**Background**

We sell robotics kits from a catalogue to schools, teaching labs and hobby workshops. Our customers want a small pair of walking robot legs that shows how a biped shifts its weight, and that pupils can build and program themselves. It has six servo-driven joints, three in each leg. We expect to sell 500 kits a year.

**Goals**

- Walk, squat and turn on a smooth, level indoor floor.
- Stand on either foot with the other lifted, with or without a 150 g payload, and hold that stance without overloading a joint.
- Let each hip and knee swing 90° forwards and 90° backwards.
- Keep USB free for programming while the joints run.

**Constraints**

- Standing straight with its controller fitted, it is at most 240 mm high, on a floor area of at most 180 mm across and 120 mm front to back.
- Mass is at most 750 g without the battery.
- The customer's battery is a two-cell lithium pack of 7.4 V nominal (6 to 8.4 V), 50 to 90 mm long and up to 35 x 19 mm in section. It counts as payload.
- The controller is a plug-in module in the Nano format: two rows of 15 pins at 2.54 mm pitch, 15.24 mm apart.
- The structure bears 1.5 N m at any joint, as when a foot jams.
- A jammed leg must not overheat its wiring.
- If the legs topple from standing, in any direction, the electronics must not strike the table first.
- Customers assemble the legs and change a servo with hand tools, without soldering.
- Use is in dry rooms.

## Design

**What one foot has to carry**

I take 648 g for the legs, estimated from their parts, and 150 g of payload: 0.798 kg, or 7.8 N. The hard moment is standing on one foot. With the legs 70 mm apart, the weight starts 35 mm to the side of the stance ankle, which asks 7.8 N x 35 mm = 0.27 N m. The sole stays square to the shin, so the weight can pass at most 60 mm ahead of the stance knee before the robot tips: 7.8 N x 60 mm = 0.47 N m. The structure must bear 1.5 N m.

**Where three joints do the most**

Stepping needs two pitch joints, hip and knee. The third must move the weight sideways. A roll joint at the hip would tilt the sole with the leg, so the robot would stand on an edge. At the ankle, the same joint leaves the stance sole flat. I choose hip pitch, knee pitch and ankle roll.

There is then no ankle pitch, so hip and knee together set the sole's tilt. With one hip at +30° and its knee at -30°, and the other leg reversed, the feet stand 2 x 54 sin 30° = 54 mm apart with both soles level. There is no yaw joint either, so turning means sliding the feet.

**Getting the weight over one foot**

The stance ankle leans 20° while the other foot pushes off on its outer edge. That lean lifts the pushing ankle by 70 sin 20° = 24 mm, to 40 mm above the floor. A 60 mm sole centred under the ankle reaches at most √(30² + 16.4²) = 34 mm below the axis, so it can't push that far. I shift the sole 15 mm outward. Its edge is then 45 mm out, and at 37° to the floor it reaches 45 sin 37° + 16.4 cos 37° = 40 mm. The pushing ankle turns 57°, within its 60° limit.

The centre of mass lies about 70 mm above the ankles, an estimate. At 20° it is 35 cos 20° - 70 sin 20° = 9 mm inward of the stance ankle, and the sole reaches 15 mm inward. Both ankles then go to 24° and the free foot lifts 28 mm, parallel to the floor.

**Spending the height**

The ankle servo lies on its broad side, which puts its axis 16.4 mm above the floor. Upright in a holder like the knee's, it would put the axis at 39 mm and the whole robot at 239.9 mm, with nothing left of the 240.

From the floor up: 16.4 to the ankle, 64 to the knee, 54 to the hip, 37 to the pelvis and 28 for the pelvis make 199.4 mm. The carrier board and controller bring it to 217 mm.

**Servos held on both sides**

All six joints use one bought serial bus servo: double shaft, metal gears of 275:1, 1.5 N m at stall and 375°/s unloaded. I rate it at a third of stall, 0.5 N m, which covers the 0.47 only while the legs weigh under 699 g, so they must be weighed before release. Ordinary pulse servos would each need a lead of their own to the controller; these chain from hip to knee to ankle.

A one-sided arm would put the sideways 0.27 N m on the output's own bearings. I use a fork instead. A driven disc sits on the 25-tooth spline and an idler disc runs on a stub on the rear cover, with their faces 50 mm apart. At 1.5 N m the spline's teeth bear 1500 / (25 x 2.8 x 1.9 x 0.23) = 49 MPa, against 276 at yield. The idler floats 0.3 mm each way to take up the fork's folded span.

**One sheet for all the brackets**

The brackets and feet are 2 mm aluminium 5052-H32. A jammed joint twists the fork's web. The driven cheek carries everything, so the 13.6 mm left at a pair of screw holes sees 3 x 1500 / (13.6 x 2²) = 83 MPa in shear, against about 110 at yield. A 1.5 mm sheet would see 147 MPa. A holder keeps 14 mm and sees 80. A sole bends to at most 6 x 1500 / (30 x 2²) = 75 MPa between its large holes.

The long bracket is the fork, 54 mm over its cheeks. Two of them web to web make a thigh, and a third carries each ankle, so six are alike. A single thigh piece would need a shape of its own. The short bracket holds the hip and knee servos, and a low side bracket holds the ankle's.

**A pelvis that holds the battery**

A flat plate would join the hips, but would leave the battery outside. I fold a channel 95 mm long, 44 mm deep and 28 mm high, open to the front. Its 24 mm inside takes a 19 mm pack on 3 mm of hook-and-loop, which clears the hip screws' heads. A jammed hip bends the lower flange to 6 x 1500 / (28.5 x 2²) = 79 MPa at its row of small holes, against 193 at yield.

**Making 500 kits**

The commonest bracket runs to 3,000 a year. Laser cutting and folding suit that without a press tool for each shape, and ask for 2 mm inside bend radii. The channel is too deep a U for the brake and the side bracket needs a close inside width, so both are folded over a mandrel. Holes near bends are drilled afterwards. The discs are turned from 6061-T6, drilled and tapped in a jig, and the driven one is broached.

**Power and cables**

A servo draws 1.5 A stalled: 4.5 A a leg and 9 A in all. The carrier board on the channel has a 10 A main fuse and a resettable fuse for each leg that holds 1.5 A and opens from 3 A. The model doesn't show these yet, nor the switch and the battery's plug: they must be laid out on the board before release. The servo plugs are rated at 3 A, so a fuse that opens from 3.5 A would let a leg's first plug run up to 0.5 A over.

A six-core lead runs inside the channel and out through a slot to the carrier. At its other end a small adapter board merges transmit and receive into the one-wire bus, and hangs in front of the hips on its cables. I take a Nano Every as the controller: it has a second serial port for the bus, so USB stays free.

The adapter stands 12 mm proud of a line from the toes to the channel, so in a forward fall it would strike the table first. The middle of the channel's upper flange therefore runs on as a tongue, 20 mm wide and 28 mm long. It lands first and leaves the adapter 11 mm off the table. It lies in the flange's own plane, so the battery passes under it. However it rolls, a foot stays 35 - √(15² + 16.4²) = 12.8 mm from the robot's middle, so a folded leg passes beside the tongue.

The twisted cables are 120 mm long at the hips, 150 mm at the thighs and 100 mm at the ankles. The thigh cable is tied on the hip and knee axes, where it twists instead of being pulled.

**Building and repairing it**

The discs go on the servos first. The webs in the thighs and shins are bolted before any servo sits over them, because it would cover their screws, and then the forks slide over the discs. Each finished leg is screwed under the channel, into tapped holes in its hip bracket, with the driver passing through the upper flange. The pads, carrier and cables follow.

The carrier covers the right leg's hip screws but leaves the left leg's free. With the left leg off, a straight driver reaches the inner cheeks of both hips.

**Check against the brief**

- Height, floor area: met, 217 mm of 240 and 160 x 105 mm of 180 x 120.
- Mass: met by estimate, 648 g of 750; to be weighed.
- One-foot stance: met by calculation. At 24° the centre of mass is about 4 mm inward of the ankle empty and 4 mm outward with 150 g. Servo warming is to be tested.
- Walking and squatting: to be tested. The start of a lean may ask 0.4 N m, an estimate.
- Turning: to be tested, as it depends on the floor's friction.
- Hip and knee swing: met for each joint alone. The controller must keep their sum within 150°, or a rolled foot can strike the channel. There are no hard stops.
- 1.5 N m: forks, holders, soles, channel and splines bear it by calculation; the side bracket, which holds the ankle servo by three small screws, has still to be worked out; the small screws' threads in the plastic servo cases are to be tested.
- Jammed leg: met for the wiring by its ratings once the fuses are laid out on the board, as a leg's fuse opens from the 3 A that the first plug bears; the rest to be tested. The fuse holds only 1.5 A, which is what three servos take at their rated torque, so it must be tested that walking doesn't trip it. One stalled servo draws 1.5 A, which never opens the fuse; the cable is safe, but the servo relies on its own protection, as 1.5 A at a full pack's 8.4 V puts 13 W into a plastic case that pupils touch. We store an overload cut-off in every servo, spares too, before it is packed: half of stall, 0.75 N m, for 2 s, which the 0.47 N m of standing doesn't reach. It must be tested on a held joint, also just below that torque, where the servo warms without cutting off. Both tests hold up the release.
- Toppling: met forwards, where the channel's tongue lands first, backwards, where the channel itself does, and sideways, where a hip fork does (18 mm inside the sole's edge at 134 mm up, the controller 37 at 217). Diagonally a fork or a corner of the channel or tongue does (at 45° forwards 56 mm inside at 199, the carrier 60 at 204).
- Battery and controller: met. The pack's 35 x 19 mm has 39 x 21 mm beside the lead and over the pads, and the sockets are two rows of 15, 15.24 mm apart.
- USB: met with a Nano Every, though loading a program halts the gait; a module with a single serial port would have to share it with the bus.
- Hand tools, no soldering: met.
- Dry rooms: met; the boards and plugs are open, so the legs must stay dry.
- Without power the legs sag, as the servos have no brakes.

design.py (build123d, millimetres) builds the pieces and their assembly, and ends with product, the parts list, where each made piece names the folder of its shop programs. Its other words: bodies: what moves as one, the first standing still; joins: how the copies of a body hold; joints: a tree, each at 0 in the pose drawn; flexible: thin and springy; cables: drawn only; order: each copy with the way it comes from, and how far; show: about six seconds of the product at work; yearly: how many are made in a year; spec: the ratings, loads, sizes and flows of such a product; drives: what moves each axis; tools: tool points with their payload; balances: it walks, flies, swims or balances. Part 1 of 2:

FILE: design.py
"""Six-servo biped legs: hip pitch, knee pitch and ankle roll in each leg."""

import math

from build123d import *


# Sheet
SHEET = 2
BEND_R = 2
CHEEK_W = 20
EYE_D = 8  # centre hole of every screw pattern
SCREW_CIRCLE = 14
WEB_PITCH = 10  # the same pattern turned 45 degrees, in webs and flanges
M3, M3_CLEAR, M3_DRILL, M3_PITCH = 3, 3.2, 2.5, 0.5
SMALL, SMALL_CLEAR, SMALL_PILOT = 2, 2.2, 1.6  # tapping screws into the servo case
M2_PITCH = 0.4

# Servo: z is the output's axis, x runs to the motor end
CASE_L, CASE_W, CASE_H, CASE_R = 40, 20, 39, 1.5
CASE_AXIS = 10  # output from the near end
CASE_MID = CASE_L / 2 - CASE_AXIS
CASE_MOUNT = 20  # middle of the mounting holes from the output
CASE_SQUARE = 15  # the four holes of the rear cover
CASE_SEAMS, SEAM_W, SEAM_DEPTH = (7.5, -9.5), 0.4, 0.3
CASE_EDGE = 0.5
NOTCH_W, NOTCH_DEPTH, CASE_SCREW_IN, CASE_SCREW_L = 4.3, 2.5, 2.2, 20
PILOT_DEPTH = 5
BOSS_D, FRONT_BOSS, REAR_BOSS = 13, 0.5, 2
SPLINE_TEETH, SPLINE_D, SPLINE_ROOT, SPLINE_L = 25, 5.9, 5.4, 3  # 25T servo spline
SHAFT_D, SHAFT_DEPTH, SHAFT_THREAD, SHAFT_PLAY = 6, 6, 6.5, 0.1
STUB_D = 6
SOCKET_X, SOCKET_Z = 4, -12.5

# Long bracket (fork), short bracket (holder) and side bracket
FORK_SPAN, FORK_REACH = 54, 27
HOLDER_SPAN, HOLDER_REACH = CASE_H + 2 * SHEET, 17  # as screwed to the case; the cheeks spring by the fold's 0.3 at under a third of yield
HOLDER_CORNER = 1
NUT_AF, NUT_H = 5.5, 2.4
SIDE_H, SIDE_CORNER = 10, 1
SIDE_PLAY = 0.1  # these low cheeks can't be sprung, so they are folded over a mandrel, which holds the inside to 0.05
SIDE_FIT = 2.05  # the screws fit these holes like dowels, so the ankle's torque doesn't hang on friction
SIDE_SPAN = HOLDER_SPAN + SIDE_PLAY
SIDE_AXIS = SHEET + NUT_H + CASE_W / 2  # the servo lies on the four nuts of the foot screws
SIDE_RELIEF = 19  # clears the servo's bosses, and the disc screws' tips by 1

# Discs: z = 0 is the face that carries the fork
DISC_D, HUB_D = 20, 9
DISC_T = 3
DISC_FACE = FORK_SPAN / 2 - SHEET
RECESS_D, RECESS_DEPTH = 7.6, 0.6
DISC_FLOOR = 1.2
DISC_EDGE, DISC_LEAD_IN = 0.3, 0.5  # at the bore, and where the fork slides on
DISC_BEVEL = 1  # the back of the rim stays 0.5 clear of the side bracket
DRIVEN_L = RECESS_DEPTH + DISC_FLOOR + SPLINE_L
CHIP_D, CHIP_W = 6.4, 0.8  # groove at the floor of the spline, where the broach ends and its chips break off
SPLINE_PLAY, STUB_PLAY = 0.04, 0.15
IDLER_RECESS = 1.2  # sinks the idler's screw, which goes in before the fork
END_PLAY = 0.3  # the idler floats this far each way on its stub, and so takes up the fork's folded span
IDLER_L = DISC_FACE - CASE_H / 2 - REAR_BOSS - END_PLAY
SHAFT_END = DISC_FACE - RECESS_DEPTH - DISC_FLOOR
STUB_END = DISC_FACE - IDLER_RECESS + END_PLAY

# Foot: x = 0 under the ankle, y = 0 on its centre line
FOOT_TOE, FOOT_HEEL, FOOT_W, FOOT_R = 60, 45, 60, 10
FOOT_ROW = 15  # rows of holes from the centre line; the ankle stands over the inner row
FOOT_HOLE_D, FOOT_HOLES = 15, (-45, -20, 30)
FOOT_EYE_D, FOOT_SPARE_X = 7, 23.5
SINK_D = 5.7  # for small M3 heads, as an ISO 7046 countersink would leave too little of the sheet

# Top bracket
TOP_L, TOP_DEPTH, TOP_H, TOP_R = 95, 44, 28, 4
TOP_CLEAR = 3.4  # also passes the hex driver down to the hip screws
TOP_SINGLE_Y = 14
TOP_SPARE_Y, TOP_SPARE_D = 25, 2.5
BUMPER_L, BUMPER_W = 28, 20  # tongue of the top flange: in a forward fall it lands before the bus adapter, and the feet pass beside it
MOUNT_X, MOUNT_Y = (-5, 22.5), 20.5  # tapped M3 in the top flange
SLOT_Y, SLOT_W, SLOT_WEB, SLOT_FLANGE, SLOT_R = -7, 12, 5, 7, 1  # the lead's way out through the upper bend
PAD, PAD_AT = (20, 30, 1.8), (19, 29)  # two hook-and-loop pads on the channel's floor hold the battery

# Skeleton and pose (hip, knee, ankle; 0 is a straight leg, forward is positive)
LEG_SPACING = 70
THIGH = 2 * FORK_REACH
HOLDER_WEB = CASE_MOUNT + HOLDER_REACH
SHIN = HOLDER_WEB + FORK_REACH
ANKLE_H = SHEET + SIDE_AXIS
SIDES = {"left": -1, "right": 1}
JOINT_NAMES = ("hip", "knee", "ankle")
POSE = {"left": (60.5, -46.5, 7.5), "right": (-23.5, 20, 21)}
STANCE = "right foot"
PITCH_RANGE = 90
ROLL_OUT, ROLL_IN = 35, 60  # the shin toward and away from the ankle servo's body
LEAN, PUSH = 20, 57  # ankle angles at which one foot's outer edge has pushed the body over the other foot, with or without the battery
LIFT = 24  # both ankles, while one foot swings

# Supply
VOLTS, LEAST_VOLTS, STALL_AMPS = 7.4, 6, 1.5
LEG_OHMS = round(LEAST_VOLTS / (len(JOINT_NAMES) * STALL_AMPS), 2)

# Bus connectors, Molex 5264 plug in a 5267 or 5268 socket
BUS_PITCH, PIN_D, PIN_HOLE, PIN_TAIL = 2.5, 0.7, 0.85, 1.2
SOCKET_L, SOCKET_W, SOCKET_H = 9.9, 4.9, 6.5
PLUG_L, PLUG_W, PLUG_IN, PLUG_OUT, PLUG_RIM = 8.7, 3.5, 5.5, 2.5, 1
PIN_L = 3.5  # in the socket
ANGLED_FRONT, ANGLED_BACK = 6.6, 1.3  # the 5268's housing before and behind its pins
KEY_W, KEY_H = 1.2, 0.4
PLUG_GRIP = 0.04  # by which plugs and pins are larger than their sockets
WIRE_D, TWIST = 1.6, 13  # AWG 22, and the length of one turn
TIE_D = 0.4  # copper wire at the hips and knees
STRAP_W, STRAP_T, STRAP_SPAN, STRAP_HEAD = 2.5, 1, 8.6, (4.6, 4.6, 3.6)  # cable tie that holds the lead on the bottom flange
LEAD_GAP = 0.3  # between the lead and the channel

# Bus adapter: x runs to its rear edge
ADAPTER_L, ADAPTER_W, ADAPTER_T, ADAPTER_R = 16, 20, 1.2, 1
ADAPTER_AT, ADAPTER_TILT = (-16.7, 2, 31.8), 26.5
ADAPTER_SOCKET_X, ADAPTER_ROW = -0.4, 5.3  # the outlet's back lies between the two sockets
OUTLET_L, OUTLET_W, OUTLET_H, OUTLET_PITCH, OUTLET_X = 7.6, 5.9, 4.8, 2, -6.4  # JST S2B-PH-K
OUTLET_WALL, OUTLET_SLOT, OUTLET_BACK, OUTLET_PIN, OUTLET_HOLE = 0.6, 1.4, 1.35, 0.5, 0.75
LEAD_POLES, LEAD_PITCH, LEAD_PIN, LEAD_HOLE, LEAD_D = 6, 2.5, 0.9, 1.2, 1.4  # AWG 20
LEAD_END_W, LEAD_END_EXIT, LEAD_END_TAIL = 3, 3.7, 0.6
LEAD_END_X = (ADAPTER_L - LEAD_END_W) / 2
BEAD_H = 1.4  # epoxy over the lead's solder joints, the only ones that can swing against the channel

# The controller stands so far forward that a leg folded back over the top, its ankle level, meets the channel first
CARRIER_X, CARRIER_Y, CARRIER_T, CARRIER_R = (-9, 27), (-25, 42), 1.2, 2
SPACER_D, SPACER_L = 6, 3
NANO_L, NANO_W, NANO_T, NANO_AT = 43.2, 17.8, 1.6, (9.8, 21)  # Nano Every, its USB socket to the right
NANO_POLES, NANO_PITCH, NANO_ROWS, NANO_HOLE = 15, 2.54, 15.24, 1
NANO_PARTS = [(-8, 45, (7, 7, 1)), (8, 0, (3.5, 4.5, 1.8)), (19.5, 0, (5.6, 7.5, 2.6))]  # place, turn and size of processor, reset button and USB socket
NANO_USB = (9, 6.9, 1.9)
HEADER_H, HEADER_PIN, HEADER_PIN_L = 2.5, 0.64, 6  # standard 2.54 mm header with square posts, as the module is sold
STRIP_H, STRIP_DEPTH, STRIP_TAIL = 5, 4, (0.64, 0.4, 3)  # low female header for these posts, which stand on its floor
LEAD_SOCKET_AT, LEAD_SOCKET, LEAD_SOCKET_BACK = (9, SLOT_Y), (8.5, 15.9, 4), 1.9  # Molex Nano-Fit 105313, 6 poles
PEG_X, PEG_D, PEG_HOLE = 7.18, 1.6, 1.7  # its two pegs, in front of the outer pins
LEAD_PLUG, LEAD_PLUG_IN = (14, 14.6, 2.8), 7

# Screws: head diameter, head height, height of its rim, width of its cross
PAN_M3, PAN_DISC, PAN_CENTRE = (5.6, 2.4, 1, 3), (5, 1.8, 0.7, 2.8), (5.2, 2.1, 1.2, 2.8)
PAN_SMALL, PAN_CASE = (3.8, 1.65, 0.8, 2), (4, 1.6, 0.7, 2)
FLANGE_D, FLANGE_T = 7, 0.5
WAFER_H = 0.8  # head of the idler screws
BUTTON_D, BUTTON_H, BUTTON_KEY = 5.7, 1.65, 2  # hip screws
SUNK_D, SUNK_RIM = 5, 0.3  # head of the foot screws
SUNK_H = SUNK_RIM + (SUNK_D - M3) / 2
DISC_SCREW_L, WEB_SCREW_L, HIP_SCREW_L, FOOT_SCREW_L, CENTRE_SCREW_L, SMALL_SCREW_L, BOARD_SCREW_L = 5, 8, 6, 6, 6, 6, 6  # a foot screw has 4 of thread in web and nut, and ends just short of the servo

UP = (Align.CENTER, Align.CENTER, Align.MIN)
DOWN = (Align.CENTER, Align.CENTER, Align.MAX)
CROSS = [(SCREW_CIRCLE / 2, 0), (0, SCREW_CIRCLE / 2), (-SCREW_CIRCLE / 2, 0), (0, -SCREW_CIRCLE / 2)]
SQUARE = [(i * WEB_PITCH / 2, j * WEB_PITCH / 2) for i in (-1, 1) for j in (-1, 1)]
FRONT_HOLES = [(CASE_MOUNT + x, y) for x, y in CROSS if x >= 0]
REAR_HOLES = [(CASE_MOUNT + i * CASE_SQUARE / 2, j * CASE_SQUARE / 2) for i in (-1, 1) for j in (-1, 1)]
CASE_CORNERS = [(CASE_MID + i * (CASE_L / 2 - CASE_SCREW_IN), j * (CASE_W / 2 - CASE_SCREW_IN)) for i in (-1, 1) for j in (-1, 1)]
SIDE_CHEEK_HOLES = [(x, SIDE_AXIS + y) for x, y in FRONT_HOLES + REAR_HOLES if y < 0]  # both cheeks alike: one piece serves both feet
SIDE_WEB_HOLES = [(x, row - WEB_PITCH / 2) for x in (-WEB_PITCH / 2, WEB_PITCH / 2) for row in (0, 2 * FOOT_ROW)]
FOOT_SCREW_HOLES = [(x, y + row) for row in (-FOOT_ROW, FOOT_ROW) for x, y in SQUARE]
TOP_PATTERNS = (-LEG_SPACING / 2, 0, LEG_SPACING / 2)
TOP_BACK = TOP_DEPTH - CHEEK_W / 2  # the web's outer face behind the hips
MOUNTS = [(x, j * MOUNT_Y) for x in MOUNT_X for j in (-1, 1)]
TOP_SINGLES = [(0, j * TOP_SINGLE_Y) for j in (-1, 1)]
TOP_SPARES = [(MOUNT_X[1], j * TOP_SPARE_Y) for j in (-1, 1)]


def row(count, pitch):
    return [(n - (count - 1) / 2) * pitch for n in range(count)]


ADAPTER_BUS_PINS = {j: [(ADAPTER_SOCKET_X + x, j * ADAPTER_ROW) for x in row(3, BUS_PITCH)] for j in (-1, 1)}
ADAPTER_OUTLET_PINS = [(OUTLET_X, y) for y in row(2, OUTLET_PITCH)]
ADAPTER_LEAD_PINS = [(LEAD_END_X, y) for y in row(LEAD_POLES, LEAD_PITCH)]
CARRIER_NANO_PINS = [(NANO_AT[0] + x, NANO_AT[1] + y) for x in row(2, -NANO_ROWS) for y in row(NANO_POLES, NANO_PITCH)]
CARRIER_LEAD_PINS = [(LEAD_SOCKET_AT[0], LEAD_SOCKET_AT[1] + y) for y in row(LEAD_POLES, LEAD_PITCH)]
PEGS = [(PEG_X, y) for y in row(2, (LEAD_POLES - 1) * LEAD_PITCH)]


# ---------------------------------------------------------------- brackets

def u_section(span, height):
    """A U on z = 0, open upward, as a sketch in the plane XZ."""
    with BuildSketch() as section:
        RectangleRounded(span, 2 * height, BEND_R + SHEET, align=(Align.CENTER, Align.MIN))
        with Locations((0, SHEET)):
            RectangleRounded(span - 2 * SHEET, 2 * height, BEND_R, align=(Align.CENTER, Align.MIN), mode=Mode.SUBTRACT)
        Rectangle(span, height, align=(Align.CENTER, Align.MIN), mode=Mode.INTERSECT)
    return Plane.XZ * section.sketch


def make_long_bracket():
    with BuildPart() as bracket:
        extrude(u_section(FORK_SPAN, FORK_REACH + CHEEK_W / 2), amount=CHEEK_W / 2, both=True)
        with BuildSketch(Plane.YZ):
            Rectangle(CHEEK_W, FORK_REACH, align=(Align.CENTER, Align.MIN))
            with Locations((0, FORK_REACH)):
                Circle(CHEEK_W / 2)
                Circle(EYE_D / 2, mode=Mode.SUBTRACT)
                with Locations(*CROSS):
                    Circle(M3_CLEAR / 2, mode=Mode.SUBTRACT)
        extrude(amount=FORK_SPAN, both=True, mode=Mode.INTERSECT)
        with BuildSketch():
            Circle(EYE_D / 2)
            with Locations(*SQUARE):
                Circle(M3_CLEAR / 2)
        extrude(amount=SHEET, mode=Mode.SUBTRACT)
    return bracket.part


def make_short_bracket():
    """The round cheek (+x) lies on the servo's gear cover, the square one on its rear cover."""
    height = HOLDER_REACH + CHEEK_W / 2
    with BuildPart() as bracket:
        extrude(u_section(HOLDER_SPAN, height), amount=CHEEK_W / 2, both=True)
        fillet(bracket.edges().filter_by(Axis.X).group_by(Axis.Z)[-1].group_by(Axis.X)[0], HOLDER_CORNER)
        with BuildSketch(Plane.YZ):
            with Locations((0, HOLDER_REACH)):
                Rectangle(2 * CHEEK_W, CHEEK_W, align=(Align.CENTER, Align.MIN))
                Circle(CHEEK_W / 2, mode=Mode.SUBTRACT)
                Circle(EYE_D / 2)
                with Locations(*CROSS):
                    Circle(SMALL_CLEAR / 2)
        extrude(amount=HOLDER_SPAN, mode=Mode.SUBTRACT)
        with BuildSketch(Plane.YZ):
            with Locations((0, HOLDER_REACH)):
                Circle(EYE_D / 2)
                with GridLocations(CASE_SQUARE, CASE_SQUARE, 2, 2):
                    Circle(SMALL_CLEAR / 2)
        extrude(amount=-HOLDER_SPAN, mode=Mode.SUBTRACT)
        with BuildSketch():
            Circle(EYE_D / 2)
            with Locations(*SQUARE):
                Circle(M3 / 2)  # tapped M3: the hips need no nuts, and at the knees the screws stand as studs
        extrude(amount=SHEET, mode=Mode.SUBTRACT)
    return bracket.part


def make_side_bracket():
    """y = 0 lies under the servo's output."""
    with BuildPart() as bracket:
        extrude(Pos(0, CASE_MID, 0) * u_section(SIDE_SPAN, SIDE_H), amount=CASE_L / 2, both=True)
        fillet(bracket.edges().filter_by(Axis.X).group_by(Axis.Z)[-1], SIDE_CORNER)
        with BuildSketch(Plane.YZ):
            with Locations((0, SIDE_AXIS)):
                Circle(SIDE_RELIEF / 2)
            with Locations(*SIDE_CHEEK_HOLES):
                Circle(SIDE_FIT / 2)
        extrude(amount=SIDE_SPAN, both=True, mode=Mode.SUBTRACT)
        with BuildSketch():
            with Locations(*SIDE_WEB_HOLES):
                Circle(M3 / 2)  # tapped M3; a nut over each thread locks the screw
        extrude(amount=SHEET, mode=Mode.SUBTRACT)
    return bracket.part


def make_foot():
    with BuildPart() as foot:
        with BuildSketch():
            with Locations(((FOOT_HEEL - FOOT_TOE) / 2, 0)):
                RectangleRounded(FOOT_TOE + FOOT_HEEL, FOOT_W, FOOT_R)
            with Locations((0, -FOOT_ROW), (0, FOOT_ROW)):
                Circle(FOOT_EYE_D / 2, mode=Mode.SUBTRACT)
                with Locations(*[(x, 0) for x in FOOT_HOLES]):
                    Circle(FOOT_HOLE_D / 2, mode=Mode.SUBTRACT)
            with Locations((FOOT_SPARE_X, 0)):
                Circle(M3_CLEAR / 2, mode=Mode.SUBTRACT)
        extrude(amount=SHEET)
        with Locations(*[Pos(x, y) * Rot(180, 0, 0) for x, y in FOOT_SCREW_HOLES]):
            CounterSinkHole(M3_CLEAR / 2, SINK_D / 2, SHEET, 90)
    return foot.part


def make_top_bracket():
    """The web lies on z = 0 and the top flange at +x. The flanges are sketched in the pelvis's x and y."""
    flanges = Plane((0, 0, TOP_BACK), x_dir=(0, 0, -1), z_dir=(1, 0, 0))
    with BuildPart() as bracket:
        extrude(u_section(TOP_H, TOP_DEPTH), amount=TOP_L / 2, both=True)
        fillet(bracket.edges().filter_by(Axis.X).group_by(Axis.Z)[-1], TOP_R)
        with BuildSketch(flanges.offset(TOP_H / 2)):
            with Locations((TOP_BACK - TOP_DEPTH - BUMPER_L, 0)):
                RectangleRounded(BUMPER_L + 2 * TOP_R, BUMPER_W, TOP_R, align=(Align.MIN, Align.CENTER))
        extrude(amount=-SHEET)
        with BuildSketch(flanges):
            with Locations(*[(0, y) for y in TOP_PATTERNS]):
                Circle(EYE_D / 2)
                with Locations(*SQUARE):
                    Circle(TOP_CLEAR / 2)
            with Locations(*TOP_SINGLES, *TOP_SPARES):
                Circle(TOP_SPARE_D / 2)
            with Locations(*MOUNTS):
                Circle(M3 / 2)
        extrude(amount=TOP_H, both=True, mode=Mode.SUBTRACT)
        with BuildSketch(flanges.offset(TOP_H / 2)):
            with Locations((TOP_BACK, SLOT_Y)):
                RectangleRounded(2 * SLOT_FLANGE, SLOT_W, SLOT_R)
        extrude(amount=-BEND_R - SHEET, mode=Mode.SUBTRACT)
        with BuildSketch():
            with Locations((TOP_H / 2, SLOT_Y)):
                RectangleRounded(2 * SLOT_WEB, SLOT_W, SLOT_R)
        extrude(amount=BEND_R + SHEET, mode=Mode.SUBTRACT)
        with BuildSketch():
            with Locations(*[(0, y) for y in TOP_PATTERNS]):
                Circle(EYE_D / 2)
                with Locations(*SQUARE):
                    Circle(TOP_CLEAR / 2)
        extrude(amount=SHEET, mode=Mode.SUBTRACT)
    return bracket.part


# ---------------------------------------------------------------- discs

def spline_outline(play=0.0):
    step = 2 * math.pi / SPLINE_TEETH
    corners = [(0.1, SPLINE_D), (0.4, SPLINE_ROOT), (0.6, SPLINE_ROOT), (0.9, SPLINE_D)]
    return [((d + play) / 2 * math.cos((n + f) * step), (d + play) / 2 * math.sin((n + f) * step)) for n in range(SPLINE_TEETH) for f, d in corners]


def disc_blank(length, recess):
    """Plate, hub, recess for the centre screw and four M3 threads."""
    with BuildPart() as disc:
        Cylinder(DISC_D / 2, DISC_T, align=DOWN)
        chamfer(disc.edges().group_by(Axis.Z)[-1], DISC_LEAD_IN)
        chamfer(disc.edges().group_by(Axis.Z)[0], DISC_BEVEL)
        Cylinder(HUB_D / 2, length, align=DOWN)
        Hole(RECESS_D / 2, recess)
        with Locations(*CROSS):
            Hole(M3 / 2)
    return disc.part


def make_driven_disc():
    with BuildPart() as disc:
        add(disc_blank(DRIVEN_L, RECESS_DEPTH))
        Hole(M3_CLEAR / 2)
        with BuildSketch(Plane.XY.offset(-DRIVEN_L)):
            Polygon(*spline_outline(SPLINE_PLAY), align=None)
        extrude(amount=SPLINE_L, mode=Mode.SUBTRACT)
        with Locations((0, 0, SPLINE_L - DRIVEN_L)):
            Cylinder(CHIP_D / 2, CHIP_W, align=DOWN, mode=Mode.SUBTRACT)
        with Locations((0, 0, -DRIVEN_L)):
            Cone(SPLINE_ROOT / 2 + DISC_EDGE, SPLINE_ROOT / 2 - DISC_EDGE, 2 * DISC_EDGE, align=UP, mode=Mode.SUBTRACT)
    return disc.part


def make_idler_disc():
    with BuildPart() as disc:
        add(disc_blank(IDLER_L, IDLER_RECESS))
        Hole(STUB_D / 2)
        chamfer(disc.edges().group_by(Axis.Z)[0].sort_by(SortBy.RADIUS)[0], DISC_EDGE)
    return disc.part


# ---------------------------------------------------------------- servo, bought: motor, 275:1 gears, two ball bearings, potentiometer and driver are inside

SOCKET_SEATS = {j: Plane((SOCKET_X, j * CASE_W / 2, SOCKET_Z), x_dir=(1, 0, 0), z_dir=(0, j, 0)).location for j in (-1, 1)}
FRONT, REAR = Pos(0, 0, CASE_H / 2), Pos(0, 0, -CASE_H / 2) * Rot(180, 0, 0)


def make_servo_case():
    with BuildPart() as case:
        with BuildSketch():
            with Locations((CASE_MID, 0)):
                RectangleRounded(CASE_L, CASE_W, CASE_R)
        extrude(amount=CASE_H / 2, both=True)
        chamfer(case.edges().group_by(Axis.Z)[0] + case.edges().group_by(Axis.Z)[-1], CASE_EDGE)
        with BuildSketch(*[Plane.XY.offset(z) for z in CASE_SEAMS]):
            with Locations((CASE_MID, 0)):
                Rectangle(CASE_L + 1, CASE_W + 1)
                RectangleRounded(CASE_L - 2 * SEAM_DEPTH, CASE_W - 2 * SEAM_DEPTH, CASE_R - SEAM_DEPTH, mode=Mode.SUBTRACT)
        extrude(amount=SEAM_W / 2, both=True, mode=Mode.SUBTRACT)
        with BuildSketch(Plane(FRONT)):
            with Locations((CASE_MID, 0)):
                with GridLocations(CASE_L, CASE_W, 2, 2):
                    RectangleRounded(2 * NOTCH_W, 2 * NOTCH_W, NOTCH_W - CASE_SCREW_IN)
        extrude(amount=-NOTCH_DEPTH, mode=Mode.SUBTRACT)
        with Locations(FRONT):
            Cylinder(BOSS_D / 2, FRONT_BOSS, align=UP)
            Hole((SHAFT_D + SHAFT_PLAY) / 2, SHAFT_DEPTH)
            with Locations(*FRONT_HOLES):
                Hole(SMALL_PILOT / 2, PILOT_DEPTH)
            with Locations(*CASE_CORNERS):
                Hole(SMALL / 2, NOTCH_DEPTH + CASE_SCREW_L + 1)
        with Locations(REAR):
            Cylinder(BOSS_D / 2, REAR_BOSS, align=UP)
            Cylinder((STUB_D - STUB_PLAY) / 2, STUB_END - CASE_H / 2, align=UP)
            with Locations(*REAR_HOLES):
                Hole(SMALL_PILOT / 2, PILOT_DEPTH)
            with Locations((0, 0, STUB_END - CASE_H / 2)):
                Hole(M3 / 2, CENTRE_SCREW_L + 1)
        with Locations(*SOCKET_SEATS.values()):
            Box(SOCKET_L, SOCKET_W, SOCKET_H, align=DOWN, mode=Mode.SUBTRACT)
    return case.part


def make_servo_output():
    with BuildPart() as shaft:
        with BuildSketch(Plane.XY.offset(CASE_H / 2 - SHAFT_DEPTH)):
            Circle(SHAFT_D / 2)
        extrude(amount=SHAFT_DEPTH + FRONT_BOSS)
        with BuildSketch(Plane(FRONT)):
            Polygon(*spline_outline(), align=None)
        extrude(amount=SHAFT_END - CASE_H / 2)
        with Locations((0, 0, SHAFT_END)):
            Hole(M3 / 2, SHAFT_THREAD)
    return shaft.part


# ---------------------------------------------------------------- connectors, bought

def plug_section(grip=0.0):
    """The part of a bus plug that enters its socket, with two ribs that key it."""
    with BuildSketch() as section:
        Rectangle(PLUG_L + grip, PLUG_W + grip)
        with Locations(*[(x, PLUG_W / 2) for x in row(2, 2 * BUS_PITCH)]):
            Rectangle(KEY_W, 2 * KEY_H)
    return section.sketch


def make_servo_socket():
    """Its mouth lies on z = 0."""
    with BuildPart() as socket:
        Box(SOCKET_L, SOCKET_W, SOCKET_H, align=DOWN)
        extrude(plug_section(), amount=-PLUG_IN, mode=Mode.SUBTRACT)
        with Locations(*[(x, 0, -PLUG_IN) for x in row(3, BUS_PITCH)]):
            Cylinder(PIN_D / 2, PIN_L, align=UP)
    return socket.part


def make_adapter_socket():
    """Molex 5268: the same mouth in a longer housing that lies on its side, with its pins bent down through the board."""
    with BuildPart() as socket:
        add(make_servo_socket())
        with Locations((0, 0, -SOCKET_H)):
            Box(SOCKET_L, SOCKET_W, ANGLED_FRONT + ANGLED_BACK - SOCKET_H, align=DOWN)
        with BuildSketch(Plane.XZ):
            with Locations(*[(x, -ANGLED_FRONT) for x in row(3, BUS_PITCH)]):
                Circle(PIN_D / 2)
        extrude(amount=SOCKET_W / 2 + ADAPTER_T + PIN_TAIL)
    return socket.part


def make_bus_plug():
    with BuildPart() as plug:
        extrude(plug_section(PLUG_GRIP), amount=-PLUG_IN)
        Box(PLUG_L, PLUG_W, PLUG_OUT, align=UP)
        with Locations((0, 0, PLUG_OUT)):
            Box(SOCKET_L, PLUG_W + 2 * KEY_H, PLUG_RIM, align=DOWN)
        with Locations(*[(x, 0, -PLUG_IN) for x in row(3, BUS_PITCH)]):
            Cylinder(PIN_D / 2, PLUG_IN - PLUG_RIM, align=UP, mode=Mode.SUBTRACT)
    return plug.part


def make_outlet():
    """Two-pole socket at the adapter's tip; the origin lies on the board between its pins."""
    with BuildPart() as outlet:
        with Locations((OUTLET_BACK, 0, 0)):
            Box(OUTLET_L, OUTLET_W, OUTLET_H, align=(Align.MAX, Align.CENTER, Align.MIN))
        with Locations((OUTLET_BACK - OUTLET_L, 0, OUTLET_H / 2)):
            Box(OUTLET_L - 2 * OUTLET_BACK, OUTLET_W - 2 * OUTLET_WALL, OUTLET_H - 2 * OUTLET_WALL, align=(Align.MIN, Align.CENTER, Align.CENTER), mode=Mode.SUBTRACT)
            Box(OUTLET_L / 2, OUTLET_SLOT, OUTLET_H, align=(Align.MIN, Align.CENTER, Align.MIN), mode=Mode.SUBTRACT)
            Box(OUTLET_L / 3, OUTLET_W, OUTLET_SLOT, align=(Align.MIN, Align.CENTER, Align.CENTER), mode=Mode.SUBTRACT)
        with GridLocations(0, OUTLET_PITCH, 1, 2):
            Cylinder(OUTLET_PIN / 2, ADAPTER_T + PIN_TAIL, align=DOWN)
    return outlet.part


def make_lead_end():
    """Right-angle board-in housing on the adapter: the lead's crimps are soldered straight into the board."""
    with BuildPart() as housing:
        Box(LEAD_END_W, LEAD_POLES * LEAD_PITCH, SOCKET_W, align=UP)
        with GridLocations(0, LEAD_PITCH, 1, LEAD_POLES):
            Cylinder(LEAD_PIN / 2, ADAPTER_T + LEAD_END_TAIL, align=DOWN)
    return housing.part


def make_bead():
    """It hangs under the adapter, below z = 0."""
    with BuildPart() as bead:
        with BuildSketch():
            RectangleRounded(LEAD_END_W, (LEAD_POLES + 1) * LEAD_PITCH, ADAPTER_R)
        extrude(amount=-BEAD_H)
        fillet(bead.edges().group_by(Axis.Z)[0], BEAD_H / 2)
        with GridLocations(0, LEAD_PITCH, 1, LEAD_POLES):
            Hole(LEAD_PIN / 2, LEAD_END_TAIL)
    return bead.part


def make_lead_socket():
    """The origin lies on the board in the middle of its pins; the mouth looks toward +x."""
    length, width, height = LEAD_SOCKET
    with BuildPart() as socket:
        with Locations((LEAD_SOCKET_BACK, 0, 0)):
            Box(length, width, height, align=(Align.MIN, Align.CENTER, Align.MIN))
        with Locations((LEAD_SOCKET_BACK + length, 0, height / 2)):
            Box(LEAD_PLUG_IN, LEAD_PLUG[1] - PLUG_GRIP, LEAD_PLUG[2] - PLUG_GRIP, align=(Align.MAX, Align.CENTER, Align.CENTER), mode=Mode.SUBTRACT)
            with Locations((0, LEAD_PLUG[1] / 2, 0)):
                Box(LEAD_PLUG_IN, 2 * KEY_H, KEY_W, align=(Align.MAX, Align.CENTER, Align.MIN), mode=Mode.SUBTRACT)
        with Locations(*[(0, y, height / 2) for y in row(LEAD_POLES, LEAD_PITCH)]):
            Cylinder(LEAD_PIN / 2, height / 2 + CARRIER_T + PIN_TAIL, align=DOWN)
            with Locations((LEAD_SOCKET_BACK, 0, 0)):
                Box(LEAD_SOCKET_BACK + LEAD_HOLE / 2, LEAD_HOLE, LEAD_PIN, align=(Align.MAX, Align.CENTER, Align.CENTER))
        with Locations(*PEGS):
            Cylinder(PEG_D / 2, CARRIER_T + PIN_TAIL, align=DOWN)
    return socket.part


def make_lead_plug():
    with BuildPart() as plug:
        Box(*LEAD_PLUG, align=(Align.MIN, Align.CENTER, Align.CENTER))
        with Locations((0, LEAD_PLUG[1] / 2, 0)):
            Box(LEAD_PLUG_IN, 2 * KEY_H, KEY_W, align=(Align.MIN, Align.CENTER, Align.MIN))
        with Locations((LEAD_PLUG[0], 0, 0)):
            Box(PLUG_RIM, *LEAD_SOCKET[1:], align=(Align.MAX, Align.CENTER, Align.CENTER))
    return plug.part


def make_cable_tie():
    """Drawn closed round the flange (above z = 0) and the lead that lies on it, its tail cut off."""
    held = SHEET + LEAD_GAP + LEAD_D
    with BuildPart() as tie:
        with BuildSketch(Plane.YZ):
            with Locations((0, held / 2)):
                RectangleRounded(STRAP_SPAN + 2 * STRAP_T, held + 2 * STRAP_T, STRAP_T)
                Rectangle(STRAP_SPAN, held, mode=Mode.SUBTRACT)
        extrude(amount=STRAP_W / 2, both=True)
        with Locations((0, STRAP_SPAN / 2, 0)):
            Box(*STRAP_HEAD, align=DOWN)
    return tie.part


def make_battery_pad():
    """The half that sticks to the channel. With the other half on the battery it is 3 thick, and lifts the battery clear of screw heads, lead and tie."""
    with BuildPart() as pad:
        with BuildSketch():
            RectangleRounded(*PAD[:2], TOP_R)
        extrude(amount=PAD[2])
    return pad.part


# ---------------------------------------------------------------- boards

def make_adapter_board():
    with BuildPart() as board:
        with BuildSketch():
            RectangleRounded(ADAPTER_L, ADAPTER_W, ADAPTER_R)
            with Locations(*ADAPTER_BUS_PINS[-1], *ADAPTER_BUS_PINS[1]):
                Circle(PIN_HOLE / 2, mode=Mode.SUBTRACT)
            with Locations(*ADAPTER_OUTLET_PINS):
                Circle(OUTLET_HOLE / 2, mode=Mode.SUBTRACT)
            with Locations(*ADAPTER_LEAD_PINS):
                Circle(LEAD_HOLE / 2, mode=Mode.SUBTRACT)
        extrude(amount=ADAPTER_T)
    return board.part


def make_carrier_board():
    with BuildPart() as board:
        with BuildSketch():
            with Locations((CARRIER_X[0], CARRIER_Y[0])):
                RectangleRounded(CARRIER_X[1] - CARRIER_X[0], CARRIER_Y[1] - CARRIER_Y[0], CARRIER_R, align=(Align.MIN, Align.MIN))
            with Locations(*MOUNTS):
                Circle(M3_CLEAR / 2, mode=Mode.SUBTRACT)
            with Locations(*CARRIER_NANO_PINS):
                Circle(NANO_HOLE / 2, mode=Mode.SUBTRACT)
            with Locations(*CARRIER_LEAD_PINS):
                Circle(LEAD_HOLE / 2, mode=Mode.SUBTRACT)
            with Locations(LEAD_SOCKET_AT), Locations(*PEGS):
                Circle(PEG_HOLE / 2, mode=Mode.SUBTRACT)
        extrude(amount=CARRIER_T)
    return board.part


def make_socket_strip():
    with BuildPart() as strip:
        Box(NANO_POLES * NANO_PITCH, NANO_PITCH, STRIP_H, align=UP)
        with GridLocations(NANO_PITCH, 0, NANO_POLES, 1):
            Box(*STRIP_TAIL, align=DOWN)
            with Locations((0, 0, STRIP_H)):
                Box(HEADER_PIN - PLUG_GRIP, HEADER_PIN - PLUG_GRIP, STRIP_DEPTH, align=DOWN, mode=Mode.SUBTRACT)
    return strip.part


def make_controller():
    """Nano Every module; z = 0 is the underside of its headers."""
    with BuildPart() as module:
        with GridLocations(0, NANO_ROWS, 1, 2):
            Box(NANO_POLES * NANO_PITCH, NANO_PITCH, HEADER_H, align=UP)
        with GridLocations(NANO_PITCH, NANO_ROWS, NANO_POLES, 2):
            Box(HEADER_PIN, HEADER_PIN, HEADER_PIN_L, align=DOWN)
        with Locations((0, 0, HEADER_H)):
            Box(NANO_L, NANO_W, NANO_T, align=UP)
        for x, turn, size in NANO_PARTS:
            with Locations((x, 0, HEADER_H + NANO_T)):
                Box(*size, rotation=(0, 0, turn), align=UP)
        with Locations((NANO_L / 2 + 1, 0, HEADER_H + NANO_T + size[2] / 2)):
            Box(*NANO_USB, mode=Mode.SUBTRACT)
    return module.part


def make_spacer():
    with BuildPart() as spacer:
        Cylinder(SPACER_D / 2, SPACER_L, align=UP)
        Hole(M3_CLEAR / 2)
    return spacer.part


# ---------------------------------------------------------------- screws and nuts, bought

def cross_recess(width, top):
    with BuildPart() as recess:
        with Locations((0, 0, top)):
            Box(width, width / 4, width / 2, align=DOWN)
            Box(width / 4, width, width / 2, align=DOWN)
            Cone(width / 6, width / 2, width / 2, align=DOWN, mode=Mode.INTERSECT)
    return recess.part


def domed_screw(d, length, head_d, head_h, rim):
    with BuildPart() as screw:
        with BuildSketch(Plane.XZ):
            with BuildLine():
                Polyline((head_d / 4, head_h), (0, head_h), (0, -length), (0.4 * d, -length), (d / 2, 0.1 * d - length), (d / 2, 0), (head_d / 2, 0), (head_d / 2, rim))
                RadiusArc((head_d / 2, rim), (head_d / 4, head_h), -head_d / 3)
            make_face()
        revolve(axis=Axis.Z)
    return screw.part


def make_pan_screw(d, length, head):
    head_d, head_h, rim, cross = head
    with BuildPart() as screw:
        add(domed_screw(d, length, head_d, head_h, rim))
        add(cross_recess(cross, head_h), mode=Mode.SUBTRACT)
    return screw.part


def make_centre_screw():
    with BuildPart() as screw:
        add(make_pan_screw(M3, CENTRE_SCREW_L, PAN_CENTRE))
        Cylinder(FLANGE_D / 2, FLANGE_T, align=UP)
    return screw.part


def make_idler_screw():
    with BuildPart() as screw:
        Cylinder(FLANGE_D / 2, WAFER_H, align=UP)
        chamfer(screw.edges().group_by(Axis.Z)[-1], DISC_EDGE)
        Cylinder(M3 / 2, CENTRE_SCREW_L, align=DOWN)
        add(cross_recess(PAN_CENTRE[3], WAFER_H), mode=Mode.SUBTRACT)
    return screw.part


def make_hip_screw():
    with BuildPart() as screw:
        add(domed_screw(M3, HIP_SCREW_L, BUTTON_D, BUTTON_H, 0.25))
        with BuildSketch(Plane.XY.offset(BUTTON_H)):
            RegularPolygon(BUTTON_KEY / 2, 6, major_radius=False)
        extrude(amount=-BUTTON_KEY / 2, mode=Mode.SUBTRACT)
    return screw.part


def make_foot_screw():
    with BuildPart() as screw:
        Cylinder(SUNK_D / 2, SUNK_RIM, align=DOWN)
        with Locations((0, 0, -SUNK_RIM)):
            Cone(M3 / 2, SUNK_D / 2, SUNK_H - SUNK_RIM, align=DOWN)
        Cylinder(M3 / 2, FOOT_SCREW_L, align=DOWN)
        add(cross_recess(PAN_CENTRE[3], 0), mode=Mode.SUBTRACT)
    return screw.part


def make_nut():
    with BuildPart() as nut:
        with BuildSketch():
            RegularPolygon(NUT_AF / 2, 6, major_radius=False)
            Circle(M3 / 2, mode=Mode.SUBTRACT)
        extrude(amount=NUT_H)
        with BuildSketch(Plane.XZ):
            Polygon((0, 0), (NUT_AF / 2, 0), (NUT_AF / 2 + 1, 0.6), (NUT_AF / 2 + 1, NUT_H - 0.6), (NUT_AF / 2, NUT_H), (0, NUT_H), align=None)
        revolve(axis=Axis.Z, mode=Mode.INTERSECT)
    return nut.part


# ---------------------------------------------------------------- where everything stands

def frame(origin, x_dir, z_dir):
    return Plane(origin, x_dir=x_dir, z_dir=z_dir).location


def link_frames():
    """Each link's frame lies on its upper joint, with z up the straight leg. The right sole is the floor."""
    links = {"pelvis": Location()}
    for side, out in SIDES.items():
        hip, knee, ankle = POSE[side]
        links[f"{side} thigh"] = Pos(0, out * LEG_SPACING / 2, 0) * Rot(0, hip, 0)
        links[f"{side} shin"] = links[f"{side} thigh"] * Pos(0, 0, -THIGH) * Rot(0, knee, 0)
        links[f"{side} foot"] = links[f"{side} shin"] * Pos(0, 0, -SHIN) * Rot(ankle, 0, 0)
    floor = Pos(0, 0, ANKLE_H) * links[STANCE].inverse()
    return {name: floor * at for name, at in links.items()}


LINK = link_frames()
PLACES, BODIES, JOINS = {}, {name: [] for name in (STANCE, *LINK)}, []
FLIP = Rot(180, 0, 0)


def place(piece, body, at):
    """Enters one more copy of a piece on a link, and gives its name."""
    PLACES.setdefault(piece, []).append(at)
    name = f"{piece}-{len(PLACES[piece])}"
    BODIES[body].append(name)
    return name


def way(at, direction=(0, 0, 1)):
    return [round(v, 5) for v in (at * Pos(direction)).position - at.position]


def put(copies, at, direction=(0, 0, 1), travel=15):
    """A step of the order: the copies come from that direction of a frame."""
    return {"put": copies, "from": way(at, direction), "travel": travel}


def fasten(piece, body, face, spots, travel=10):
    """Places screws or nuts on a face, and gives the step that puts them in."""
    return put([place(piece, body, face * Pos(x, y)) for x, y in spots], face, travel=travel)


def bolt(body, web, fork):
    """Four screws through the web above z = 0, the bracket whose web lies below it, and four nuts."""
    return [fasten("Web screw", body, web * Pos(0, 0, SHEET), SQUARE), put([fork], web * FLIP), fasten("Nut", body, web * FLIP * Pos(0, 0, SHEET), SQUARE)]


def bracket_on(axis, reach):
    """The frame of a U bracket whose web stands that far along a servo's or an output's x."""
    return axis * frame((reach, 0, 0), (0, 0, 1), (-1, 0, 0))


class Joint:
    """A servo on one link, whose discs carry the fork of the next."""

    def __init__(self, name, case_body, case, fork_body, output):
        self.name, self.case_body, self.case, self.fork_body, self.output = name, case_body, case, fork_body, output
        self.unit = [place("Servo case", case_body, case), place("Servo output", fork_body, output)]
        self.sockets = {j: place("Servo socket", case_body, case * seat) for j, seat in SOCKET_SEATS.items()}
        self.driven = place("Driven disc", fork_body, output * Pos(0, 0, DISC_FACE))
        self.idler = place("Idler disc", fork_body, output * FLIP * Pos(0, 0, DISC_FACE))
        self.fork_at = bracket_on(output, FORK_REACH)
        self.fork = place("Long bracket", fork_body, self.fork_at)
        self.holder_at = bracket_on(case, HOLDER_WEB)

    def servo(self):
        return {"group": f"{self.name} servo", "steps": [
            {"put": [*self.unit, *self.sockets.values()]},
            fasten("Case screw", self.case_body, self.case * FRONT * Pos(0, 0, -NOTCH_DEPTH), CASE_CORNERS, CASE_SCREW_L + 5),
            put([self.driven], self.output), put([self.idler], self.output * FLIP),
            fasten("Idler screw", self.case_body, self.case * FLIP * Pos(0, 0, STUB_END), [(0, 0)])]}

    def into_holder(self, direction, front_holes, rear_holes, play=0):
        cheek = Pos(0, 0, SHEET + play / 2)
        return [put([f"@{self.name} servo"], self.case, direction, 40),
                fasten("Holder screw", self.case_body, self.case * FRONT * cheek, front_holes),
                fasten("Holder screw", self.case_body, self.case * REAR * cheek, [(x, -y) for x, y in rear_holes])]

    def screw_fork(self):
        return [fasten("Disc screw", self.fork_body, self.output * Pos(0, 0, FORK_SPAN / 2), CROSS),
                fasten("Disc screw", self.fork_body, self.output * FLIP * Pos(0, 0, FORK_SPAN / 2), CROSS),
                fasten("Centre screw", self.fork_body, self.output * Pos(0, 0, DISC_FACE - RECESS_DEPTH), [(0, 0)])]

    def socket(self, link, direction):
        """The socket that looks in that direction of a link: its name, body and mouth."""
        j = max(SOCKET_SEATS, key=lambda j: Vector(way(self.case * SOCKET_SEATS[j])).dot(Vector(way(LINK[link], direction))))
        return self.sockets[j], self.case_body, self.case * SOCKET_SEATS[j]


def leg(side, out):
    """The three joints of a leg, and the groups that build it from the foot up."""
    thigh, shin, foot = f"{side} thigh", f"{side} shin", f"{side} foot"
    outward, forward, up, down = (0, out, 0), (-1, 0, 0), (0, 0, 1), (0, 0, -1)
    hip = Joint(f"{side} hip", "pelvis", LINK["pelvis"] * frame((0, out * LEG_SPACING / 2, 0), up, outward), thigh, LINK[thigh] * frame((0, 0, 0), down, outward))
    knee = Joint(f"{side} knee", shin, LINK[shin] * frame((0, 0, 0), down, outward), thigh, LINK[thigh] * frame((0, 0, -THIGH), up, outward))
    ankle = Joint(f"{side} ankle", foot, LINK[foot] * frame((0, 0, 0), outward, forward), shin, LINK[shin] * frame((0, 0, -SHIN), up, forward))
    cradle = LINK[foot] * frame((0, 0, -SIDE_AXIS), (out, 0, 0), up)
    low = lambda holes: [(x, y) for x, y in holes if y * out > 0]
    groups = [
        hip.servo(), knee.servo(), ankle.servo(),
        {"group": foot, "steps": [
            {"put": [place("Foot", foot, LINK[foot] * Pos(0, out * FOOT_ROW, -ANKLE_H))]},
            put([place("Side bracket", foot, cradle)], cradle),
            fasten("Foot screw", foot, cradle * Pos(0, 0, (SINK_D - SUNK_D) / 2 - SUNK_RIM - SHEET) * Rot(0, 180, 0), SIDE_WEB_HOLES),
            fasten("Nut", foot, cradle * Pos(0, 0, SHEET), SIDE_WEB_HOLES),
            *ankle.into_holder((0, -out, 0), low(FRONT_HOLES), low(REAR_HOLES), SIDE_PLAY)]},
        {"group": shin, "steps": [
            {"put": [place("Short bracket", shin, knee.holder_at)]}, *bolt(shin, knee.holder_at, ankle.fork),
            *knee.into_holder((-1, 0, 0), FRONT_HOLES, REAR_HOLES)]},
        {"group": thigh, "steps": [{"put": [hip.fork]}, *bolt(thigh, hip.fork_at, knee.fork)]},
        {"group": f"{side} hip", "steps": [{"put": [place("Short bracket", "pelvis", hip.holder_at)]}, *hip.into_holder((-1, 0, 0), FRONT_HOLES, REAR_HOLES)]},
        {"group": f"{side} leg", "steps": [
            {"put": [f"@{foot}"]},
            put([f"@{shin}"], ankle.output, (1, 0, 0), 40), *ankle.screw_fork(),
            put([f"@{thigh}"], knee.output, (1, 0, 0), 40), *knee.screw_fork(),
            put([f"@{side} hip"], hip.output, (-1, 0, 0), 40), *hip.screw_fork()]}]
    return hip, knee, ankle, groups


LEGS = {side: leg(side, out) for side, out in SIDES.items()}
PELVIS = LINK["pelvis"]

# Each finished leg is screwed under the top bracket: the screws are set in through the channel's mouth, and the driver goes down through the top flange.
# The carrier leaves the left leg's four screws free; with that leg off, a straight driver reaches the inner cheeks of both hips.
ORDER = [group for *_, groups in LEGS.values() for group in groups]
FLOOR, ROOF = PELVIS * Pos(0, 0, HOLDER_WEB + SHEET), PELVIS * Pos(0, 0, HOLDER_WEB + TOP_H)
top = place("Top bracket", "pelvis", PELVIS * frame((TOP_BACK, 0, HOLDER_WEB + TOP_H / 2), (0, 0, 1), (-1, 0, 0)))
ORDER.append({"put": [top]})
for side, out in SIDES.items():
    ORDER.append(put([f"@{side} leg"], FLOOR, (0, 0, -1), 20))
    ORDER.append({"put": [place("Hip screw", "pelvis", FLOOR * Pos(x, out * LEG_SPACING / 2 + y)) for x, y in SQUARE], "path": [way(FLOOR, (0, 0, HIP_SCREW_L + 3)), way(FLOOR, (-25, 0, 0))]})
pads = [place("Battery pad", "pelvis", FLOOR * Pos(PAD_AT[0], out * PAD_AT[1])) for out in SIDES.values()]
JOINS += [[pad, top, "glue"] for pad in pads]
ORDER.append({"put": pads, "path": [way(FLOOR, (0, 0, 5)), way(FLOOR, (-45, 0, 0))]})

# Carrier board with the controller
DECK = ROOF * Pos(0, 0, SPACER_L)
CARRIER_TOP = DECK * Pos(0, 0, CARRIER_T)
NANO_PLACE = CARRIER_TOP * Pos(*NANO_AT) * Rot(0, 0, 90)
LEAD_SOCKET_PLACE = CARRIER_TOP * Pos(*LEAD_SOCKET_AT)
LEAD_PLUG_PLACE = LEAD_SOCKET_PLACE * Pos(LEAD_SOCKET_BACK + LEAD_SOCKET[0] - LEAD_PLUG_IN, 0, LEAD_SOCKET[2] / 2)
carrier = place("Carrier board", "pelvis", DECK)
strips = [place("Socket strip", "pelvis", NANO_PLACE * Pos(0, y)) for y in row(2, NANO_ROWS)]
lead_socket = place("Lead socket", "pelvis", LEAD_SOCKET_PLACE)
controller = place("Controller", "pelvis", NANO_PLACE * Pos(0, 0, STRIP_H - STRIP_DEPTH + HEADER_PIN_L))
lead_plug = place("Lead plug", "pelvis", LEAD_PLUG_PLACE)  # the lead's crimps pass the slot first, and then click into it
JOINS += [[part, carrier, "solder"] for part in (*strips, lead_socket)]
JOINS += [[controller, strip, "press"] for strip in strips] + [[lead_plug, lead_socket, "press"]]
ORDER += [{"group": "carrier", "steps": [{"put": [carrier]}, put([*strips, lead_socket], DECK)]},
          fasten("Spacer", "pelvis", ROOF, MOUNTS), put(["@carrier"], DECK), fasten("Board screw", "pelvis", CARRIER_TOP, MOUNTS),
          put([controller], DECK), put([lead_plug], DECK, (1, 0, 0))]

# The bus adapter has no screws: it hangs in front of the hips on its two leg cables and its lead, which is tied to the flange just behind it.
ADAPTER = PELVIS * Pos(ADAPTER_AT) * Rot(0, -ADAPTER_TILT, 0)
ADAPTER_TOP = ADAPTER * Pos(0, 0, ADAPTER_T)
ADAPTER_MOUTHS = {j: ADAPTER_TOP * frame((ADAPTER_SOCKET_X, j * (ADAPTER_ROW + ANGLED_FRONT), SOCKET_W / 2), (-j, 0, 0), (0, j, 0)) for j in (-1, 1)}
adapter = place("Adapter board", "pelvis", ADAPTER)
adapter_sockets = {j: place("Adapter socket", "pelvis", mouth) for j, mouth in ADAPTER_MOUTHS.items()}
adapter_parts = [*adapter_sockets.values(), place("Outlet", "pelvis", ADAPTER_TOP * Pos(OUTLET_X, 0)), place("Lead end", "pelvis", ADAPTER_TOP * Pos(LEAD_END_X, 0))]
bead = place("Bead", "pelvis", ADAPTER * Pos(LEAD_END_X, 0))
JOINS += [[part, adapter, "solder"] for part in adapter_parts] + [[bead, adapter, "glue"]]
ORDER += [{"group": "adapter", "steps": [{"put": [adapter]}, put(adapter_parts, ADAPTER), {"put": [bead], "in_place": "poured"}]}, put(["@adapter"], PELVIS, (-1, 0, 0), 30)]
lead_tie = place("Cable tie", "pelvis", PELVIS * Pos(WEB_PITCH / 2, 0, HOLDER_WEB))  # through the two rear holes of the flange's middle pattern
JOINS.append([lead_tie, top, "tie"])
ORDER.append({"put": [lead_tie], "in_place": "tied"})


# ---------------------------------------------------------------- cables

def plug_into(socket, body, mouth, aside=None):
    """Places a bus plug in a socket, and gives the body and the face from which its wires leave. Under a fork it comes from aside."""
    plug = place("Bus plug", body, mouth)
    JOINS.append([plug, socket, "press"])
    ORDER.append({"put": [plug], "path": [way(mouth, (0, 0, PLUG_IN + 1)), *([aside] if aside else [])]})
    return body, mouth * Pos(0, 0, PLUG_OUT)


def twisted(start, route, end):
    """Three black wires twisted round a route of (link, point), each from a contact of one plug to the same contact of the other."""
    stations = [(start[0], start[1].position), *((link, (LINK[link] * Pos(point)).position) for link, point in route), (end[0], end[1].position)]
    line = Edge.make_spline([point for _, point in stations], [Vector(way(start[1])), -Vector(way(end[1]))], scale=False)
    count = round(4 * line.length / TWIST)
    pins = [Vector(way(face, (1, 0, 0))) for _, face in (start, end)]
    for extra in sorted(range(-180, 180, 20), key=abs):
        across, rings = pins[0], []
        for n in range(count + 1):
            centre, along = line.position_at(n / count), line.tangent_at(n / count)
            across = (across - along * across.dot(along)).normalized()
            rings.append((centre, [across.rotate(Axis((0, 0, 0), along), (90 + extra / count) * n + 120 * strand) * (WIRE_D / math.sqrt(3)) for strand in range(3)]))
        first, last = (sorted(range(3), key=lambda strand: rings[near][1][strand].dot(side)) for near, side in zip((1, -2), pins))
        if first == last:
            break
    for side, tip, near in zip(pins, (0, -1), (1, -2)):
        for strand, x in zip(first, row(3, BUS_PITCH)):
            rings[tip][1][strand] = side * x
            rings[near][1][strand] = (rings[near][1][strand] + side * x) / 2
    links, station = [], 0
    for centre, _ in rings:
        while station + 1 < len(stations) and (stations[station + 1][1] - centre).length < (stations[station][1] - centre).length:
            station += 1
        links.append(stations[station][0])
    wires = []
    for strand in range(3):
        points = [centre + offsets[strand] for centre, offsets in rings]
        ways = [Vector(way(start[1])), *((b - a).normalized() for a, b in zip(points, points[2:])), -Vector(way(end[1]))]
        wires.append({"d": WIRE_D, "finish": "black plastic", "through": [[link, [round(v, 2) for v in point], [round(v, 3) for v in along]] for link, point, along in zip(links, points, ways)]})
    return wires

# Routes, with y counted outward from the link's own middle. The thigh cable is tied on the axis of each joint, where it twists.
# From there it reaches its plug round the side that the fork never turns to: above the hip, below the knee.
HIP_ARC = {"left": [(-16.5, 24, 34), (-15, 36, 34), (-12.5, 46, 37), (-7.5, 50.5, 40.5), (0, 51, 42), (7.5, 51, 41), (14.5, 51, 37.5), (20, 49, 30.5), (22.5, 44, 22), (23, 34, 13.5), (19.5, 25, 6.5)],
           "right": [(-17, 26, 35), (-14, 39, 36), (-10.5, 48, 40.5), (-3, 51, 44), (4, 51, 43), (11.5, 51, 39), (17.5, 49, 29.5), (20, 41, 19), (20, 31, 10), (17.5, 24.5, 5.5)]}
AXIS_Y = -31.5
LOOP = [(-17.5, -14.5, 6), (-18.5, -19, 11), (-15.5, -24.5, 13.5), (-11, -29.5, 12.5), (-6, AXIS_Y, 8), (-2, AXIS_Y, 2.5)]  # at the hip; the knee's is the same upside down
THIGH_RUN = [(1, AXIS_Y, -5), (2, -31, -15), (1.5, -30, -27), (2, -31, -39), (1, AXIS_Y, -49)]
ANKLE_CURL = {"left": [(16.5, -13, -6), (17.5, -15, -12), (18, -17, -19), (21, -17, -25), (26, -16, -27.5), (29.5, -15, -23.5), (29, -14, -18.5), (23.5, -13, -16), (18.5, -12.5, -18.5), (14.5, -12.5, -24), (13.5, -13, -30.5), (14, -13, -38), (13.5, -7.5, -44)],
              "right": [(16.5, -12.5, -6), (17.5, -12, -12), (18.5, -12, -17.5), (22, -12, -22.5), (26.5, -13, -24.5), (31.5, -14, -22.5), (34, -15, -18), (31, -16, -14), (26, -16.5, -12), (20.5, -16.5, -14), (17, -16, -19.5), (16.5, -15, -26.5), (16.5, -14, -33), (14.5, -13, -40), (13, -7, -46)]}
AXIS_TIE = [((-2, -27.5, 5), (0, -1, -0.3)), ((0, -33.8, 0), (0.4, 0, -1)), ((2, -27.5, -5), (0, 1, -0.3))]
# The flat lead lies inside the channel, on its floor and up its web, and leaves through the slot, so that no fall can pinch it. Point, heading and pitch of the cores
LEAD_OFF, LEAD_BEND = LEAD_D / 2 + LEAD_GAP, 4.5
LEAD_Z, LEAD_X = HOLDER_WEB + SHEET + LEAD_OFF, TOP_BACK - SHEET - LEAD_OFF
LEAD_WAY = [((-7, 1.7, LEAD_Z + 0.7), (1, -0.1, 0), 2.3), ((WEB_PITCH / 2 - STRAP_W, 0, LEAD_Z), (1, 0, 0), LEAD_D), ((WEB_PITCH / 2 + STRAP_W, 0, LEAD_Z), (1, 0, 0), LEAD_D),
            ((LEAD_X - LEAD_BEND, SLOT_Y, LEAD_Z), (1, 0, 0), LEAD_D), ((LEAD_X, SLOT_Y, LEAD_Z + LEAD_BEND), (0, 0, 1), LEAD_D),
            ((LEAD_X, SLOT_Y, HOLDER_WEB + TOP_H - 2 * SLOT_WEB), (0, 0, 1), LEAD_D), ((LEAD_X, SLOT_Y, HOLDER_WEB + TOP_H + 1.5), (0, 0, 1), 2)]

# Supply rail: the user's 2S pack (7.4 V, 6 to 8.4 V, with its own protection circuit) plugs into the carrier's XT30 (15 A); 10 A fuse; main switch (slide switch and P-FET), which cuts all six drives.
#   A servo takes 0.5 A at its rated torque and 1.5 A stalled: 4.5 A a leg and 9 A in all, which both boards and the lead bear for good.
#   The controller reads the pack's voltage on A0, and stops at 6.6 V.
# Leg rails: each has a resettable fuse on the carrier that holds 1.5 A and opens from 3 A. The servos' own plugs take 3 A for good and 4.5 A for the seconds until it opens.
# Logic rails: 5 V, 50 mA for the controller and its spare header from the carrier's low-drop regulator, which holds down to 5.5 V; a Schottky diode keeps USB off the servos' rail, and a second leads it round the regulator.
#   5 V from the adapter's current-limited regulator, on the left leg's rail: 10 mA for its bus buffer and 50 mA for its spare outlet.
# Controller: the bus is on its second serial port, so USB stays free for commands, teaching and zeroing while the servos run. A pull-up on TX keeps the bus idle while the controller is out or in reset. A push button starts and stops the gait.
# Lead: carrier to adapter, six cores of AWG 20 (supply and ground for each leg, TX, RX), Nano-Fit plug of 6.5 A a contact.
# Each servo holds its motor, H-bridge and potentiometer, and takes ground, supply and data from the half-duplex bus (AWG 22):
#   adapter -> hip -> knee -> ankle, one chain for each leg. There are no brakes.
CABLES = []
for side, out in SIDES.items():
    hip, knee, ankle, _ = LEGS[side]
    thigh, shin, foot = f"{side} thigh", f"{side} shin", f"{side} foot"
    on = lambda link, points, middle=0: [(link, (x, out * (middle + y), z)) for x, y, z in points]
    CABLES += twisted(plug_into(adapter_sockets[out], "pelvis", ADAPTER_MOUTHS[out]), on("pelvis", HIP_ARC[side]), plug_into(*hip.socket("pelvis", (1, 0, 0))))
    CABLES += twisted(plug_into(*hip.socket("pelvis", (-1, 0, 0))), on("pelvis", LOOP, LEG_SPACING / 2) + on(thigh, THIGH_RUN) + on(shin, [(x, y, -z) for x, y, z in LOOP[::-1]]), plug_into(*knee.socket(shin, (-1, 0, 0))))
    CABLES += twisted(plug_into(*knee.socket(shin, (1, 0, 0))), on(shin, ANKLE_CURL[side]), plug_into(*ankle.socket(foot, (0, 0, 1)), way(LINK[foot], (0, out * 50, 0))))
    for axis, turn in ((0, -1), (-THIGH, 1)):
        CABLES.append({"d": TIE_D, "finish": "copper", "through": [[thigh, list((LINK[thigh] * Pos(x, out * y, axis + turn * z)).position), way(LINK[thigh], (u, out * v, turn * w))] for (x, y, z), (u, v, w) in AXIS_TIE]})
for core in row(LEAD_POLES, 1):
    CABLES.append({"d": LEAD_D, "finish": "#d2d4d6 plastic", "through": [
        ["pelvis", list((ADAPTER_TOP * Pos(ADAPTER_L / 2, core * LEAD_PITCH, LEAD_END_EXIT)).position), way(ADAPTER, (1, 0, 0))],
        *(["pelvis", list((PELVIS * Pos(x, y + core * pitch, z)).position), way(PELVIS, along)] for (x, y, z), along, pitch in LEAD_WAY),
        ["pelvis", list((LEAD_PLUG_PLACE * Pos(LEAD_PLUG[0], core * LEAD_PITCH, 0)).position), way(PELVIS, (-1, 0, 0))]]})


# ---------------------------------------------------------------- product

def hinges(side, out):
    """The tree grows from the stance foot, so that leg's joints move their upper links; the angles count alike in both legs."""
    roll = (-ROLL_IN, ROLL_OUT) if out > 0 else (-ROLL_OUT, ROLL_IN)
    pitch = (-PITCH_RANGE, PITCH_RANGE)
    links = ["pelvis", f"{side} thigh", f"{side} shin", f"{side} foot"]
    turn = -1 if STANCE in links else 1
    joints = []
    for name, upper, lower, axis, limits, drawn in zip(JOINT_NAMES, links, links[1:], ((0, turn, 0), (0, turn, 0), (turn, 0, 0)), (pitch, pitch, roll), POSE[side]):
        on, moves = (upper, lower)[::turn]
        joints.append({"name": f"{side} {name}", "type": "hinge", "on": on, "moves": moves, "at": list(LINK[lower].position), "axis": way(LINK[lower], axis), "range": [limit - drawn for limit in limits]})
    return joints[::turn]
